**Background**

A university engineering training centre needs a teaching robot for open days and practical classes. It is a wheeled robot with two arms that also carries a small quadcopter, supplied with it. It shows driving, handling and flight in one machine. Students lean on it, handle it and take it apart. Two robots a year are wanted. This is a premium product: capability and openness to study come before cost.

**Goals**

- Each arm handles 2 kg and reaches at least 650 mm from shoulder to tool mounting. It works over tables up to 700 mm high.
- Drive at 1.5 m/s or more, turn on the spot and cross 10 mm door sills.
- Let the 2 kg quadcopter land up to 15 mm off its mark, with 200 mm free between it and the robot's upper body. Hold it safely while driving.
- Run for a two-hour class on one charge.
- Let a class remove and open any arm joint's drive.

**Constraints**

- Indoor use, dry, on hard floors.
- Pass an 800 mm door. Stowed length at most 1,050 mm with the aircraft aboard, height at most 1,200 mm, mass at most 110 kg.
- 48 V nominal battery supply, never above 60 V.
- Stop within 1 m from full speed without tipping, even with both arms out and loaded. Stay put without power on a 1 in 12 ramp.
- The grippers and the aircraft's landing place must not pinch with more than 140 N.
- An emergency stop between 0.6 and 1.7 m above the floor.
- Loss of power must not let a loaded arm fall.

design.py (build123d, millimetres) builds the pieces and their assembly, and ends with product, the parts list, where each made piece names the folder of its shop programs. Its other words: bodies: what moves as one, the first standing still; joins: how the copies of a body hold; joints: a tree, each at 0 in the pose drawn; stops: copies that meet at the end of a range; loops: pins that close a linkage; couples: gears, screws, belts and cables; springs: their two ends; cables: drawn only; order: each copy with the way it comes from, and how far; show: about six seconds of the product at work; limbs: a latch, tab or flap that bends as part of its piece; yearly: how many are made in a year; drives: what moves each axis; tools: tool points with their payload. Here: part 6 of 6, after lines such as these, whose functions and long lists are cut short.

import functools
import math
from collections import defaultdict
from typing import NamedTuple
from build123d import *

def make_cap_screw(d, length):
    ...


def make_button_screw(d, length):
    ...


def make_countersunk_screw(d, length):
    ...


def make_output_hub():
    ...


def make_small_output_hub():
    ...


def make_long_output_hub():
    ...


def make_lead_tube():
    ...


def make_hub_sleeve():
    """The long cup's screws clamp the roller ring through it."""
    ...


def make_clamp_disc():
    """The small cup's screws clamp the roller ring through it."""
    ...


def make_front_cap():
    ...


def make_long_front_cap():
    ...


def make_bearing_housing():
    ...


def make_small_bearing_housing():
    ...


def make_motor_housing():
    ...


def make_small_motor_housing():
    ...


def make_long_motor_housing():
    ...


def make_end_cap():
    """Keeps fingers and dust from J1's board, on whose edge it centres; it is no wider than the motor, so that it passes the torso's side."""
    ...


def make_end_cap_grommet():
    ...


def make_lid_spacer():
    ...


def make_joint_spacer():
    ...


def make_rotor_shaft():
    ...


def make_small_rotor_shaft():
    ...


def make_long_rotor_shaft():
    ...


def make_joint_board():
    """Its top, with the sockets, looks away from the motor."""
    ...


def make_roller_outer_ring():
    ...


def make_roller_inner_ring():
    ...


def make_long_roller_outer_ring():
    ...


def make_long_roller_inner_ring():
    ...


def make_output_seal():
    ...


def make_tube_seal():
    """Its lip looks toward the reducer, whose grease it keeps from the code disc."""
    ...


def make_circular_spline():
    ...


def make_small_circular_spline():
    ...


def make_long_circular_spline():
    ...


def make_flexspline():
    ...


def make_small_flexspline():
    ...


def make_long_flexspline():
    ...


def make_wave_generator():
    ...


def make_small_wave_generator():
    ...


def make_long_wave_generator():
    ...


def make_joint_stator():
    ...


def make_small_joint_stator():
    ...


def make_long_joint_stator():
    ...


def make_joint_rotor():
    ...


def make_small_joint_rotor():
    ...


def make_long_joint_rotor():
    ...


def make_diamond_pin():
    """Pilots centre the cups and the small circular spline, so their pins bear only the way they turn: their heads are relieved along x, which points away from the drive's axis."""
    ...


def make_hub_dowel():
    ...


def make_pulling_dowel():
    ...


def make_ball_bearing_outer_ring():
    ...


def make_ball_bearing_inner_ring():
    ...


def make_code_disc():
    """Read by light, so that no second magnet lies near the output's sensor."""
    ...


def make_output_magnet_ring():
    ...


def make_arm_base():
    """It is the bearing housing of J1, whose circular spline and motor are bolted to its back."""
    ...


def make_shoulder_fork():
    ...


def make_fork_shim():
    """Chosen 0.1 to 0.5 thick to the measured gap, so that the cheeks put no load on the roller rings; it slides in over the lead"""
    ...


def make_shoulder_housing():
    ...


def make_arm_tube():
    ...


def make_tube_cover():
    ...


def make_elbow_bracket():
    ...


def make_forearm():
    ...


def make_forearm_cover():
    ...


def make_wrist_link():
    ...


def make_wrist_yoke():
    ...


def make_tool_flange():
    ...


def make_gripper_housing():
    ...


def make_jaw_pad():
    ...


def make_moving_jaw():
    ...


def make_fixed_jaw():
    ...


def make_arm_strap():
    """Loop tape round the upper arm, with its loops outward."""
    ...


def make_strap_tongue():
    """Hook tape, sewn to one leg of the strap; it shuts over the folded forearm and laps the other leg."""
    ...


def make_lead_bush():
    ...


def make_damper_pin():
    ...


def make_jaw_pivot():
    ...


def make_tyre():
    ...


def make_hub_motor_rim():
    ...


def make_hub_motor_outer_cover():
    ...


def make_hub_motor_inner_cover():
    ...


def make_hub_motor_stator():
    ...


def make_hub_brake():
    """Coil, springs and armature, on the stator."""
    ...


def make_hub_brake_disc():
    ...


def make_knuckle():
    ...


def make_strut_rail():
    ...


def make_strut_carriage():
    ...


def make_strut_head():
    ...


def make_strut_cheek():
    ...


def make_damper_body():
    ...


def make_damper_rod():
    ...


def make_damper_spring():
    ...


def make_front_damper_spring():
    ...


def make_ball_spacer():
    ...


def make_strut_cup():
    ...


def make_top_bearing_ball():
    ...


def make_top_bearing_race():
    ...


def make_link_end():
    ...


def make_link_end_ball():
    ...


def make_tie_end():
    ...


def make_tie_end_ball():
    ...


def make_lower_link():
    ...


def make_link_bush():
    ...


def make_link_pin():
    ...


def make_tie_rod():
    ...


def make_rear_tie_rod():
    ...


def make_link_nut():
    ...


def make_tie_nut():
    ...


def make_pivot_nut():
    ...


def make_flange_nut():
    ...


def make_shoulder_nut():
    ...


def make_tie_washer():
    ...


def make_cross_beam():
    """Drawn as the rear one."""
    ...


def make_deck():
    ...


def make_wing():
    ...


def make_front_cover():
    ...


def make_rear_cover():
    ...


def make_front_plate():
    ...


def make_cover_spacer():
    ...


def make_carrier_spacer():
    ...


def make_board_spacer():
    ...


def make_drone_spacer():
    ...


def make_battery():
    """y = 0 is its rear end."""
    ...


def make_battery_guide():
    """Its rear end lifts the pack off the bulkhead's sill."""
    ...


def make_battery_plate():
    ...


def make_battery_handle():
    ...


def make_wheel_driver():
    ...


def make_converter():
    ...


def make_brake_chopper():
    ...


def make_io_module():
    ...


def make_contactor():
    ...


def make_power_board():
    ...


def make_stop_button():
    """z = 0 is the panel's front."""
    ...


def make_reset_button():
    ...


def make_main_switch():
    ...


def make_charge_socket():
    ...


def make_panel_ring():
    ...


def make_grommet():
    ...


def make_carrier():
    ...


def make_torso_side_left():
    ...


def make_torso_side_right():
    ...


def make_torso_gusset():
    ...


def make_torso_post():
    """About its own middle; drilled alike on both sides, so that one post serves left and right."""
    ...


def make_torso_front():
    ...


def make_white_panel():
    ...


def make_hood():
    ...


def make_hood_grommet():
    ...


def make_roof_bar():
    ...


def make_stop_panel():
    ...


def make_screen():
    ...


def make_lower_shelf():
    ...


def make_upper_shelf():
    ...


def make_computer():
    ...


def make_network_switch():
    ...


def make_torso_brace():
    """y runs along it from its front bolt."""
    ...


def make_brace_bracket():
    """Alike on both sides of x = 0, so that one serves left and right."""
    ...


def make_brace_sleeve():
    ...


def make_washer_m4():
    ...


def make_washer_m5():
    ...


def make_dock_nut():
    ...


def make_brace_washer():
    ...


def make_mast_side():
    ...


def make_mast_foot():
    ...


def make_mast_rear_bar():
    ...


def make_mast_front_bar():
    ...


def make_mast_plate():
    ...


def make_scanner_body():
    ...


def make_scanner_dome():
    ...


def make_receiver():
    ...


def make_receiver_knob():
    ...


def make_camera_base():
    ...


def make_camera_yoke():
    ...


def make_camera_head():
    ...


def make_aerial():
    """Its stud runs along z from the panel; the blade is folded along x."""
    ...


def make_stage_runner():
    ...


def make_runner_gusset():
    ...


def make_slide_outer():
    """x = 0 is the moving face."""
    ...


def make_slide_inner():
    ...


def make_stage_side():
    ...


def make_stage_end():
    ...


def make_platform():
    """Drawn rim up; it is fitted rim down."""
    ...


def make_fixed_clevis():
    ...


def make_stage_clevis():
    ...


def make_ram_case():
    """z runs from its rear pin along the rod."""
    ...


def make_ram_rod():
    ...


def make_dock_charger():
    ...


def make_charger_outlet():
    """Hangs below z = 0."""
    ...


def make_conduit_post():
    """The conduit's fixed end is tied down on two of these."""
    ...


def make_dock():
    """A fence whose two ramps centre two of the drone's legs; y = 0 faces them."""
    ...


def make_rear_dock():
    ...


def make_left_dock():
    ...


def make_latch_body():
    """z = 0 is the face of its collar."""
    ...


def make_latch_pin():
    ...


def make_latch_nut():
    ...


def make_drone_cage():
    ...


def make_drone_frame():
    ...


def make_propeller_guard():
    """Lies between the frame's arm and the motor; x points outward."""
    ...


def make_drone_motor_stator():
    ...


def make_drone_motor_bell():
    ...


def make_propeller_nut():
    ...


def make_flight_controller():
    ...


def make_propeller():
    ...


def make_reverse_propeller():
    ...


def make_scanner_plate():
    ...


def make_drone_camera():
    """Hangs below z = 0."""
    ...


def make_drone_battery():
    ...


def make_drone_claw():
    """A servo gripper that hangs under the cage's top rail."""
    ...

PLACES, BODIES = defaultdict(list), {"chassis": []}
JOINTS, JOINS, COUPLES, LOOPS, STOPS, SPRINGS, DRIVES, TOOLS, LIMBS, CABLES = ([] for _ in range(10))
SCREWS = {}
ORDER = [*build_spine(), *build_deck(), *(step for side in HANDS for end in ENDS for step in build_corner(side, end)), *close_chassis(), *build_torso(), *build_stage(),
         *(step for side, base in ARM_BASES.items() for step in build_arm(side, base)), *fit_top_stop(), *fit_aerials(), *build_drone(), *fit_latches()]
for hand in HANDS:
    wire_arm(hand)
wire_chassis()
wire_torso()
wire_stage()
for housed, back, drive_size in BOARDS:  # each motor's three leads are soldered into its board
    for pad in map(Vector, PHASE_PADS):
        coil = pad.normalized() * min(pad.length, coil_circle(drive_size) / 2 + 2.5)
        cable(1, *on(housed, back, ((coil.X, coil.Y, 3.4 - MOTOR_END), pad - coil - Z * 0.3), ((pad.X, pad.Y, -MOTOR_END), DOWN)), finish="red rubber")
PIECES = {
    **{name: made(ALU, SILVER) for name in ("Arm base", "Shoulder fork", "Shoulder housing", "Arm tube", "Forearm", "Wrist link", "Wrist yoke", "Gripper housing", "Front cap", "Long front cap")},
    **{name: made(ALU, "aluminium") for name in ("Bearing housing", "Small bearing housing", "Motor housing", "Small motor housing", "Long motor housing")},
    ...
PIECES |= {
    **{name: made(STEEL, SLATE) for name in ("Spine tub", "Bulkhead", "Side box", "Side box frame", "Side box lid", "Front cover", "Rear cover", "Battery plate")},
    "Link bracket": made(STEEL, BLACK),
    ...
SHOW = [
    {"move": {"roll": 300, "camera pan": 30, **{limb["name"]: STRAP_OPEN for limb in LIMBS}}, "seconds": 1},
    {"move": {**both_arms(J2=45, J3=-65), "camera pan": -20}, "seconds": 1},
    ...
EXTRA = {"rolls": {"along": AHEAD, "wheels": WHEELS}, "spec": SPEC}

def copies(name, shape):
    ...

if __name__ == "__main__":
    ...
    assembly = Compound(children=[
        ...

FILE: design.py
        *copies("IO module", make_io_module()),  # IO module
        *copies("Board spacer", make_board_spacer()),  # Board spacer
        *copies("Power board", make_power_board()),  # Power board
        *copies("Battery guide", make_battery_guide()),  # Battery guide
        *copies("Washer M4", make_washer_m4()),  # Washer M4
        *copies("Deck", make_deck()),  # Deck
        *copies("Grommet", make_grommet()),  # Grommet
        *copies("Wheel driver", make_wheel_driver()),  # Wheel driver
        *copies("Converter", make_converter()),  # Converter
        *copies("Contactor", make_contactor()),  # Contactor
        *copies("Brake chopper", make_brake_chopper()),  # Brake chopper
        *copies("Cross beam", make_cross_beam()),  # Cross beam
        *copies("Hub motor stator", make_hub_motor_stator()),  # Hub motor stator
        *copies("Hub motor rim", make_hub_motor_rim()),  # Hub motor rim
        *copies("Hub motor outer cover", make_hub_motor_outer_cover()),  # Hub motor outer cover
        *copies("Hub motor inner cover", make_hub_motor_inner_cover()),  # Hub motor inner cover
        *copies("Tyre", make_tyre()),  # Tyre
        *copies("Hub brake", make_hub_brake()),  # Hub brake
        *copies("Hub brake disc", make_hub_brake_disc()),  # Hub brake disc
        *copies("Damper body", make_damper_body()),  # Damper body
        *copies("Damper rod", make_damper_rod()),  # Damper rod
        *copies("Damper spring", make_damper_spring()),  # Damper spring
        *copies("Strut cup", make_strut_cup()),  # Strut cup
        *copies("Top bearing race", make_top_bearing_race()),  # Top bearing race
        *copies("Top bearing ball", make_top_bearing_ball()),  # Top bearing ball
        *copies("Knuckle", make_knuckle()),  # Knuckle
        *copies("Damper pin", make_damper_pin()),  # Damper pin
        *copies("Strut rail", make_strut_rail()),  # Strut rail
        *copies("Strut carriage", make_strut_carriage()),  # Strut carriage
        *copies("Strut head", make_strut_head()),  # Strut head
        *copies("Strut cheek", make_strut_cheek()),  # Strut cheek
        *copies("Pivot nut", make_pivot_nut()),  # Pivot nut
        *copies("Ball spacer", make_ball_spacer()),  # Ball spacer
        *copies("Lower link", make_lower_link()),  # Lower link
        *copies("Link bush", make_link_bush()),  # Link bush
        *copies("Link end", make_link_end()),  # Link end
        *copies("Link end ball", make_link_end_ball()),  # Link end ball
        *copies("Link nut", make_link_nut()),  # Link nut
        *copies("Link pin", make_link_pin()),  # Link pin
        *copies("Rear tie rod", make_rear_tie_rod()),  # Rear tie rod
        *copies("Tie nut", make_tie_nut()),  # Tie nut
        *copies("Tie end", make_tie_end()),  # Tie end
        *copies("Tie end ball", make_tie_end_ball()),  # Tie end ball
        *copies("Tie washer", make_tie_washer()),  # Tie washer
        *copies("Front damper body", make_damper_body()),  # Front damper body
        *copies("Front damper rod", make_damper_rod()),  # Front damper rod
        *copies("Front damper spring", make_front_damper_spring()),  # Front damper spring
        *copies("Tie rod", make_tie_rod()),  # Tie rod
        *copies("Battery", make_battery()),  # Battery
        *copies("Battery plate", make_battery_plate()),  # Battery plate
        *copies("Battery handle", make_battery_handle()),  # Battery handle
        *copies("Cover spacer", make_cover_spacer()),  # Cover spacer
        *copies("Stop button", make_stop_button()),  # Stop button
        *copies("Panel ring", make_panel_ring()),  # Panel ring
        *copies("Main switch", make_main_switch()),  # Main switch
        *copies("Charge socket", make_charge_socket()),  # Charge socket
        *copies("Reset button", make_reset_button()),  # Reset button
        *copies("Rear cover", make_rear_cover()),  # Rear cover
        *copies("Front cover", make_front_cover()),  # Front cover
        *copies("Front plate", make_front_plate()),  # Front plate
        *copies("Wing", make_wing()),  # Wing
        *copies("Flange nut", make_flange_nut()),  # Flange nut
        *copies("Carrier spacer", make_carrier_spacer()),  # Carrier spacer
        *copies("Carrier", make_carrier()),  # Carrier
        *copies("Conduit post", make_conduit_post()),  # Conduit post
        *copies("Torso side left", make_torso_side_left()),  # Torso side left
        *copies("Torso gusset", make_torso_gusset()),  # Torso gusset
        *copies("Torso side right", make_torso_side_right()),  # Torso side right
        *copies("Lower shelf", make_lower_shelf()),  # Lower shelf
        *copies("Network switch", make_network_switch()),  # Network switch
        *copies("Upper shelf", make_upper_shelf()),  # Upper shelf
        *copies("Computer", make_computer()),  # Computer
        *copies("Roof bar", make_roof_bar()),  # Roof bar
        *copies("Torso post", make_torso_post()),  # Torso post
        *copies("Stop panel", make_stop_panel()),  # Stop panel
        *copies("Brace bracket", make_brace_bracket()),  # Brace bracket
        *copies("Brace washer", make_brace_washer()),  # Brace washer
        *copies("Torso brace", make_torso_brace()),  # Torso brace
        *copies("Brace sleeve", make_brace_sleeve()),  # Brace sleeve
        *copies("Washer M5", make_washer_m5()),  # Washer M5
        *copies("Torso front", make_torso_front()),  # Torso front
        *copies("White panel", make_white_panel()),  # White panel
        *copies("Camera base", make_camera_base()),  # Camera base
        *copies("Camera yoke", make_camera_yoke()),  # Camera yoke
        *copies("Camera head", make_camera_head()),  # Camera head
        *copies("Hood", make_hood()),  # Hood
        *copies("Hood grommet", make_hood_grommet()),  # Hood grommet
        *copies("Screen", make_screen()),  # Screen
        *copies("Mast foot", make_mast_foot()),  # Mast foot
        *copies("Mast plate", make_mast_plate()),  # Mast plate
        *copies("Receiver", make_receiver()),  # Receiver
        *copies("Receiver knob", make_receiver_knob()),  # Receiver knob
        *copies("Scanner body", make_scanner_body()),  # Scanner body
        *copies("Scanner dome", make_scanner_dome()),  # Scanner dome
        *copies("Mast rear bar", make_mast_rear_bar()),  # Mast rear bar
        *copies("Mast front bar", make_mast_front_bar()),  # Mast front bar
        *copies("Mast side", make_mast_side()),  # Mast side
        *copies("Stage end", make_stage_end()),  # Stage end
        *copies("Stage runner", make_stage_runner()),  # Stage runner
        *copies("Runner gusset", make_runner_gusset()),  # Runner gusset
        *copies("Slide inner", make_slide_inner()),  # Slide inner
        *copies("Slide outer", make_slide_outer()),  # Slide outer
        *copies("Slide nut", make_dock_nut()),  # Slide nut
        *copies("Stage side", make_stage_side()),  # Stage side
        *copies("Ram case", make_ram_case()),  # Ram case
        *copies("Ram rod", make_ram_rod()),  # Ram rod
        *copies("Fixed clevis", make_fixed_clevis()),  # Fixed clevis
        *copies("Stage clevis", make_stage_clevis()),  # Stage clevis
        *copies("Platform", make_platform()),  # Platform
        *copies("Dock charger", make_dock_charger()),  # Dock charger
        *copies("Dock", make_dock()),  # Dock
        *copies("Left dock", make_left_dock()),  # Left dock
        *copies("Rear dock", make_rear_dock()),  # Rear dock
        *copies("Latch nut", make_latch_nut()),  # Latch nut
        *copies("Latch body", make_latch_body()),  # Latch body
        *copies("Latch pin", make_latch_pin()),  # Latch pin
        *copies("Charger outlet", make_charger_outlet()),  # Charger outlet
        *copies("Dock nut", make_dock_nut()),  # Dock nut
        *copies("Shoulder fork", make_shoulder_fork()),  # Shoulder fork
        *copies("Elbow bracket", make_elbow_bracket()),  # Elbow bracket
        *copies("Wrist link", make_wrist_link()),  # Wrist link
        *copies("Wrist yoke", make_wrist_yoke()),  # Wrist yoke
        *copies("Tool flange", make_tool_flange()),  # Tool flange
        *copies("Moving jaw", make_moving_jaw()),  # Moving jaw
        *copies("Arm base", make_arm_base()),  # Arm base
        *copies("Long front cap", make_long_front_cap()),  # Long front cap
        *copies("Long roller outer ring", make_long_roller_outer_ring()),  # Long roller outer ring
        *copies("Long roller inner ring", make_long_roller_inner_ring()),  # Long roller inner ring
        *copies("Long circular spline", make_long_circular_spline()),  # Long circular spline
        *copies("Long motor housing", make_long_motor_housing()),  # Long motor housing
        *copies("Long joint stator", make_long_joint_stator()),  # Long joint stator
        *copies("Long output hub", make_long_output_hub()),  # Long output hub
        *copies("Long flexspline", make_long_flexspline()),  # Long flexspline
        *copies("Long rotor shaft", make_long_rotor_shaft()),  # Long rotor shaft
        *copies("Long joint rotor", make_long_joint_rotor()),  # Long joint rotor
        *copies("Long wave generator", make_long_wave_generator()),  # Long wave generator
        *copies("Output seal", make_output_seal()),  # Output seal
        *copies("Joint board", make_joint_board()),  # Joint board
        *copies("Code disc", make_code_disc()),  # Code disc
        *copies("Output magnet ring", make_output_magnet_ring()),  # Output magnet ring
        *copies("Lead tube", make_lead_tube()),  # Lead tube
        *copies("Hub sleeve", make_hub_sleeve()),  # Hub sleeve

        *copies("Diamond pin", make_diamond_pin()),  # Diamond pin
        *copies("Ball bearing outer ring", make_ball_bearing_outer_ring()),  # Ball bearing outer ring
        *copies("Ball bearing inner ring", make_ball_bearing_inner_ring()),  # Ball bearing inner ring
        *copies("Hub dowel", make_hub_dowel()),  # Hub dowel
        *copies("Pulling dowel", make_pulling_dowel()),  # Pulling dowel
        *copies("Tube seal", make_tube_seal()),  # Tube seal
        *copies("End cap", make_end_cap()),  # End cap
        *copies("End cap grommet", make_end_cap_grommet()),  # End cap grommet
        *copies("Lid spacer", make_lid_spacer()),  # Lid spacer
        *copies("Bearing housing", make_bearing_housing()),  # Bearing housing
        *copies("Front cap", make_front_cap()),  # Front cap
        *copies("Roller outer ring", make_roller_outer_ring()),  # Roller outer ring
        *copies("Roller inner ring", make_roller_inner_ring()),  # Roller inner ring
        *copies("Circular spline", make_circular_spline()),  # Circular spline
        *copies("Motor housing", make_motor_housing()),  # Motor housing
        *copies("Joint stator", make_joint_stator()),  # Joint stator
        *copies("Output hub", make_output_hub()),  # Output hub
        *copies("Flexspline", make_flexspline()),  # Flexspline
        *copies("Rotor shaft", make_rotor_shaft()),  # Rotor shaft
        *copies("Joint rotor", make_joint_rotor()),  # Joint rotor
        *copies("Wave generator", make_wave_generator()),  # Wave generator
        *copies("Small bearing housing", make_small_bearing_housing()),  # Small bearing housing
        *copies("Small circular spline", make_small_circular_spline()),  # Small circular spline
        *copies("Small motor housing", make_small_motor_housing()),  # Small motor housing
        *copies("Small joint stator", make_small_joint_stator()),  # Small joint stator
        *copies("Small output hub", make_small_output_hub()),  # Small output hub
        *copies("Small flexspline", make_small_flexspline()),  # Small flexspline
        *copies("Small rotor shaft", make_small_rotor_shaft()),  # Small rotor shaft
        *copies("Small joint rotor", make_small_joint_rotor()),  # Small joint rotor
        *copies("Small wave generator", make_small_wave_generator()),  # Small wave generator
        *copies("Clamp disc", make_clamp_disc()),  # Clamp disc
        *copies("Joint spacer", make_joint_spacer()),  # Joint spacer
        *copies("Shoulder housing", make_shoulder_housing()),  # Shoulder housing
        *copies("Arm tube", make_arm_tube()),  # Arm tube
        *copies("Tube cover", make_tube_cover()),  # Tube cover
        *copies("Gripper housing", make_gripper_housing()),  # Gripper housing
        *copies("Jaw pivot", make_jaw_pivot()),  # Jaw pivot
        *copies("Fixed jaw", make_fixed_jaw()),  # Fixed jaw
        *copies("Lead bush", make_lead_bush()),  # Lead bush
        *copies("Jaw pad", make_jaw_pad()),  # Jaw pad
        *copies("Shoulder nut", make_shoulder_nut()),  # Shoulder nut
        *copies("Fork shim", make_fork_shim()),  # Fork shim
        *copies("Forearm", make_forearm()),  # Forearm
        *copies("Forearm cover", make_forearm_cover()),  # Forearm cover
        *copies("Arm strap", make_arm_strap()),  # Arm strap
        *copies("Strap tongue", make_strap_tongue()),  # Strap tongue
        *copies("Aerial", make_aerial()),  # Aerial
        *copies("Drone cage", make_drone_cage()),  # Drone cage
        *copies("Drone battery", make_drone_battery()),  # Drone battery
        *copies("Drone motor stator", make_drone_motor_stator()),  # Drone motor stator
        *copies("Drone motor bell", make_drone_motor_bell()),  # Drone motor bell
        *copies("Propeller guard", make_propeller_guard()),  # Propeller guard
        *copies("Reverse propeller", make_reverse_propeller()),  # Reverse propeller
        *copies("Propeller nut", make_propeller_nut()),  # Propeller nut
        *copies("Propeller", make_propeller()),  # Propeller
        *copies("Drone camera", make_drone_camera()),  # Drone camera
        *copies("Drone frame", make_drone_frame()),  # Drone frame
        *copies("Drone claw", make_drone_claw()),  # Drone claw
        *copies("Flight controller", make_flight_controller()),  # Flight controller
        *copies("Drone spacer", make_drone_spacer()),  # Drone spacer
        *copies("Scanner plate", make_scanner_plate()),  # Scanner plate
        *copies("Button screw M3x6", make_button_screw(3, 6)),  # Button screw M3x6
        *copies("Button screw M3x8", make_button_screw(3, 8)),  # Button screw M3x8
        *copies("Button screw M3x10", make_button_screw(3, 10)),  # Button screw M3x10
        *copies("Button screw M4x6", make_button_screw(4, 6)),  # Button screw M4x6
        *copies("Button screw M4x8", make_button_screw(4, 8)),  # Button screw M4x8
        *copies("Button screw M4x10", make_button_screw(4, 10)),  # Button screw M4x10
        *copies("Button screw M4x12", make_button_screw(4, 12)),  # Button screw M4x12
        *copies("Button screw M4x16", make_button_screw(4, 16)),  # Button screw M4x16
        *copies("Button screw M5x10", make_button_screw(5, 10)),  # Button screw M5x10
        *copies("Button screw M5x12", make_button_screw(5, 12)),  # Button screw M5x12
        *copies("Button screw M5x16", make_button_screw(5, 16)),  # Button screw M5x16
        *copies("Button screw M6x6", make_button_screw(6, 6)),  # Button screw M6x6
        *copies("Cap screw M2x6", make_cap_screw(2, 6)),  # Cap screw M2x6
        *copies("Cap screw M2x14", make_cap_screw(2, 14)),  # Cap screw M2x14
        *copies("Cap screw M2.5x10", make_cap_screw(2.5, 10)),  # Cap screw M2.5x10
        *copies("Cap screw M3x6", make_cap_screw(3, 6)),  # Cap screw M3x6
        *copies("Cap screw M3x8", make_cap_screw(3, 8)),  # Cap screw M3x8
        *copies("Cap screw M3x10", make_cap_screw(3, 10)),  # Cap screw M3x10
        *copies("Cap screw M3x12", make_cap_screw(3, 12)),  # Cap screw M3x12
        *copies("Cap screw M3x18", make_cap_screw(3, 18)),  # Cap screw M3x18
        *copies("Cap screw M3x20", make_cap_screw(3, 20)),  # Cap screw M3x20
        *copies("Cap screw M3x25", make_cap_screw(3, 25)),  # Cap screw M3x25
        *copies("Cap screw M3x30", make_cap_screw(3, 30)),  # Cap screw M3x30
        *copies("Cap screw M3x45", make_cap_screw(3, 45)),  # Cap screw M3x45
        *copies("Cap screw M4x16", make_cap_screw(4, 16)),  # Cap screw M4x16
        *copies("Cap screw M4x20", make_cap_screw(4, 20)),  # Cap screw M4x20
        *copies("Cap screw M5x8", make_cap_screw(5, 8)),  # Cap screw M5x8
        *copies("Cap screw M5x10", make_cap_screw(5, 10)),  # Cap screw M5x10
        *copies("Cap screw M5x12", make_cap_screw(5, 12)),  # Cap screw M5x12
        *copies("Cap screw M5x20", make_cap_screw(5, 20)),  # Cap screw M5x20
        *copies("Cap screw M5x40", make_cap_screw(5, 40)),  # Cap screw M5x40
        *copies("Cap screw M5x50", make_cap_screw(5, 50)),  # Cap screw M5x50
        *copies("Cap screw M5x55", make_cap_screw(5, 55)),  # Cap screw M5x55
        *copies("Cap screw M6x12", make_cap_screw(6, 12)),  # Cap screw M6x12
        *copies("Cap screw M6x20", make_cap_screw(6, 20)),  # Cap screw M6x20
        *copies("Cap screw M6x30", make_cap_screw(6, 30)),  # Cap screw M6x30
        *copies("Cap screw M6x45", make_cap_screw(6, 45)),  # Cap screw M6x45
        *copies("Cap screw M8x20", make_cap_screw(8, 20)),  # Cap screw M8x20
        *copies("Cap screw M8x110", make_cap_screw(8, 110)),  # Cap screw M8x110
        *copies("Cap screw M10x35", make_cap_screw(10, 35)),  # Cap screw M10x35
        *copies("Cap screw M10x40", make_cap_screw(10, 40)),  # Cap screw M10x40
        *copies("Countersunk screw M3x8", make_countersunk_screw(3, 8)),  # Countersunk screw M3x8
        *copies("Countersunk screw M3x10", make_countersunk_screw(3, 10)),  # Countersunk screw M3x10
        *copies("Countersunk screw M4x8", make_countersunk_screw(4, 8)),  # Countersunk screw M4x8
        *copies("Countersunk screw M4x16", make_countersunk_screw(4, 16)),  # Countersunk screw M4x16
        *copies("Countersunk screw M5x12", make_countersunk_screw(5, 12)),  # Countersunk screw M5x12
        *copies("Countersunk screw M5x30", make_countersunk_screw(5, 30)),  # Countersunk screw M5x30
    ])

product = {
    "name": "Dual-arm wheeled teaching robot",
    "yearly": 2,
    "pieces": {name: {"folder": name.lower().replace(" ", "_"), **piece} if "bought" not in piece else piece for name, piece in (PIECES | SCREWS).items() if name in PLACES},
    "bodies": BODIES,
    "joins": JOINS,
    "joints": JOINTS,
    "couples": COUPLES,
    "loops": LOOPS,
    "stops": STOPS,
    "springs": SPRINGS,
    "limbs": LIMBS,
    "drives": DRIVES,
    "tools": TOOLS,
    # Rails, all from the 48 V 30 Ah battery (60 A fuse), through the main switch to the power board (10 mm2):
    #   drive rail, 48 V 40 A, charged through a relay and 10 ohms and then switched by the contactor; the brake chopper (20 A fuse) holds it under 57 V:
    #     two wheel drivers (20 A fuse each), each to two hub motors (three phases, Hall sensors and brake in one 6 mm lead, plugged into a side box); CAN
    #     two steering actuators with their own drivers and absolute encoders (10 A fuse); CAN
    #     two arms (4 A each at most, 4 A fuse): one lead from joint board to joint board with 48 V and RS-485; each of the 16 boards drives its
    #     motor (8 A peak in the winding), and reads the motor's code disc and the output's magnet ring. The joints have no brakes: without power each board
    #     shorts its windings, so that an outstretched, loaded arm sinks at about 10 degrees a second; straps hold the folded arms
    #   24 V 5 A, made on the power board (15 A fuse, with the converters): the IO module, and a latch relay whose coil has both stop buttons in series on either side;
    #     the latch feeds the coils of the contactor and of the precharge, safety and brake relays, and after a stop only the reset button sets it, while the contactor is not called for;
    #     the safety relay, which drops with the contactor, feeds the stage actuator's bridge (1 A limit) and, through the brake relay, the four wheel brakes (10 W each)
    #   24 V 10 A, from one converter: drone charger, through the conduit; the drone's battery is taken off and plugged into its outlet by hand
    #   12 V 20 A, from the other: computer, network switch, laser scanner; 5 V by USB from the computer: screen, camera, satellite receiver
    # The computer is master of CAN and of both RS-485 lines. The IO module, on CAN, gives the power board its five commands (enable, precharge, brakes off, stage out, stage in)
    # and drops them when the computer falls silent. It reads both stop channels, the latch, the contacts of the safety and brake relays, and the drive rail's voltage, which shows a welded contactor.
    # The charge socket goes to the battery's protection board.
    "cables": CABLES,
    "order": ORDER,
    "show": SHOW,
    **EXTRA,
}
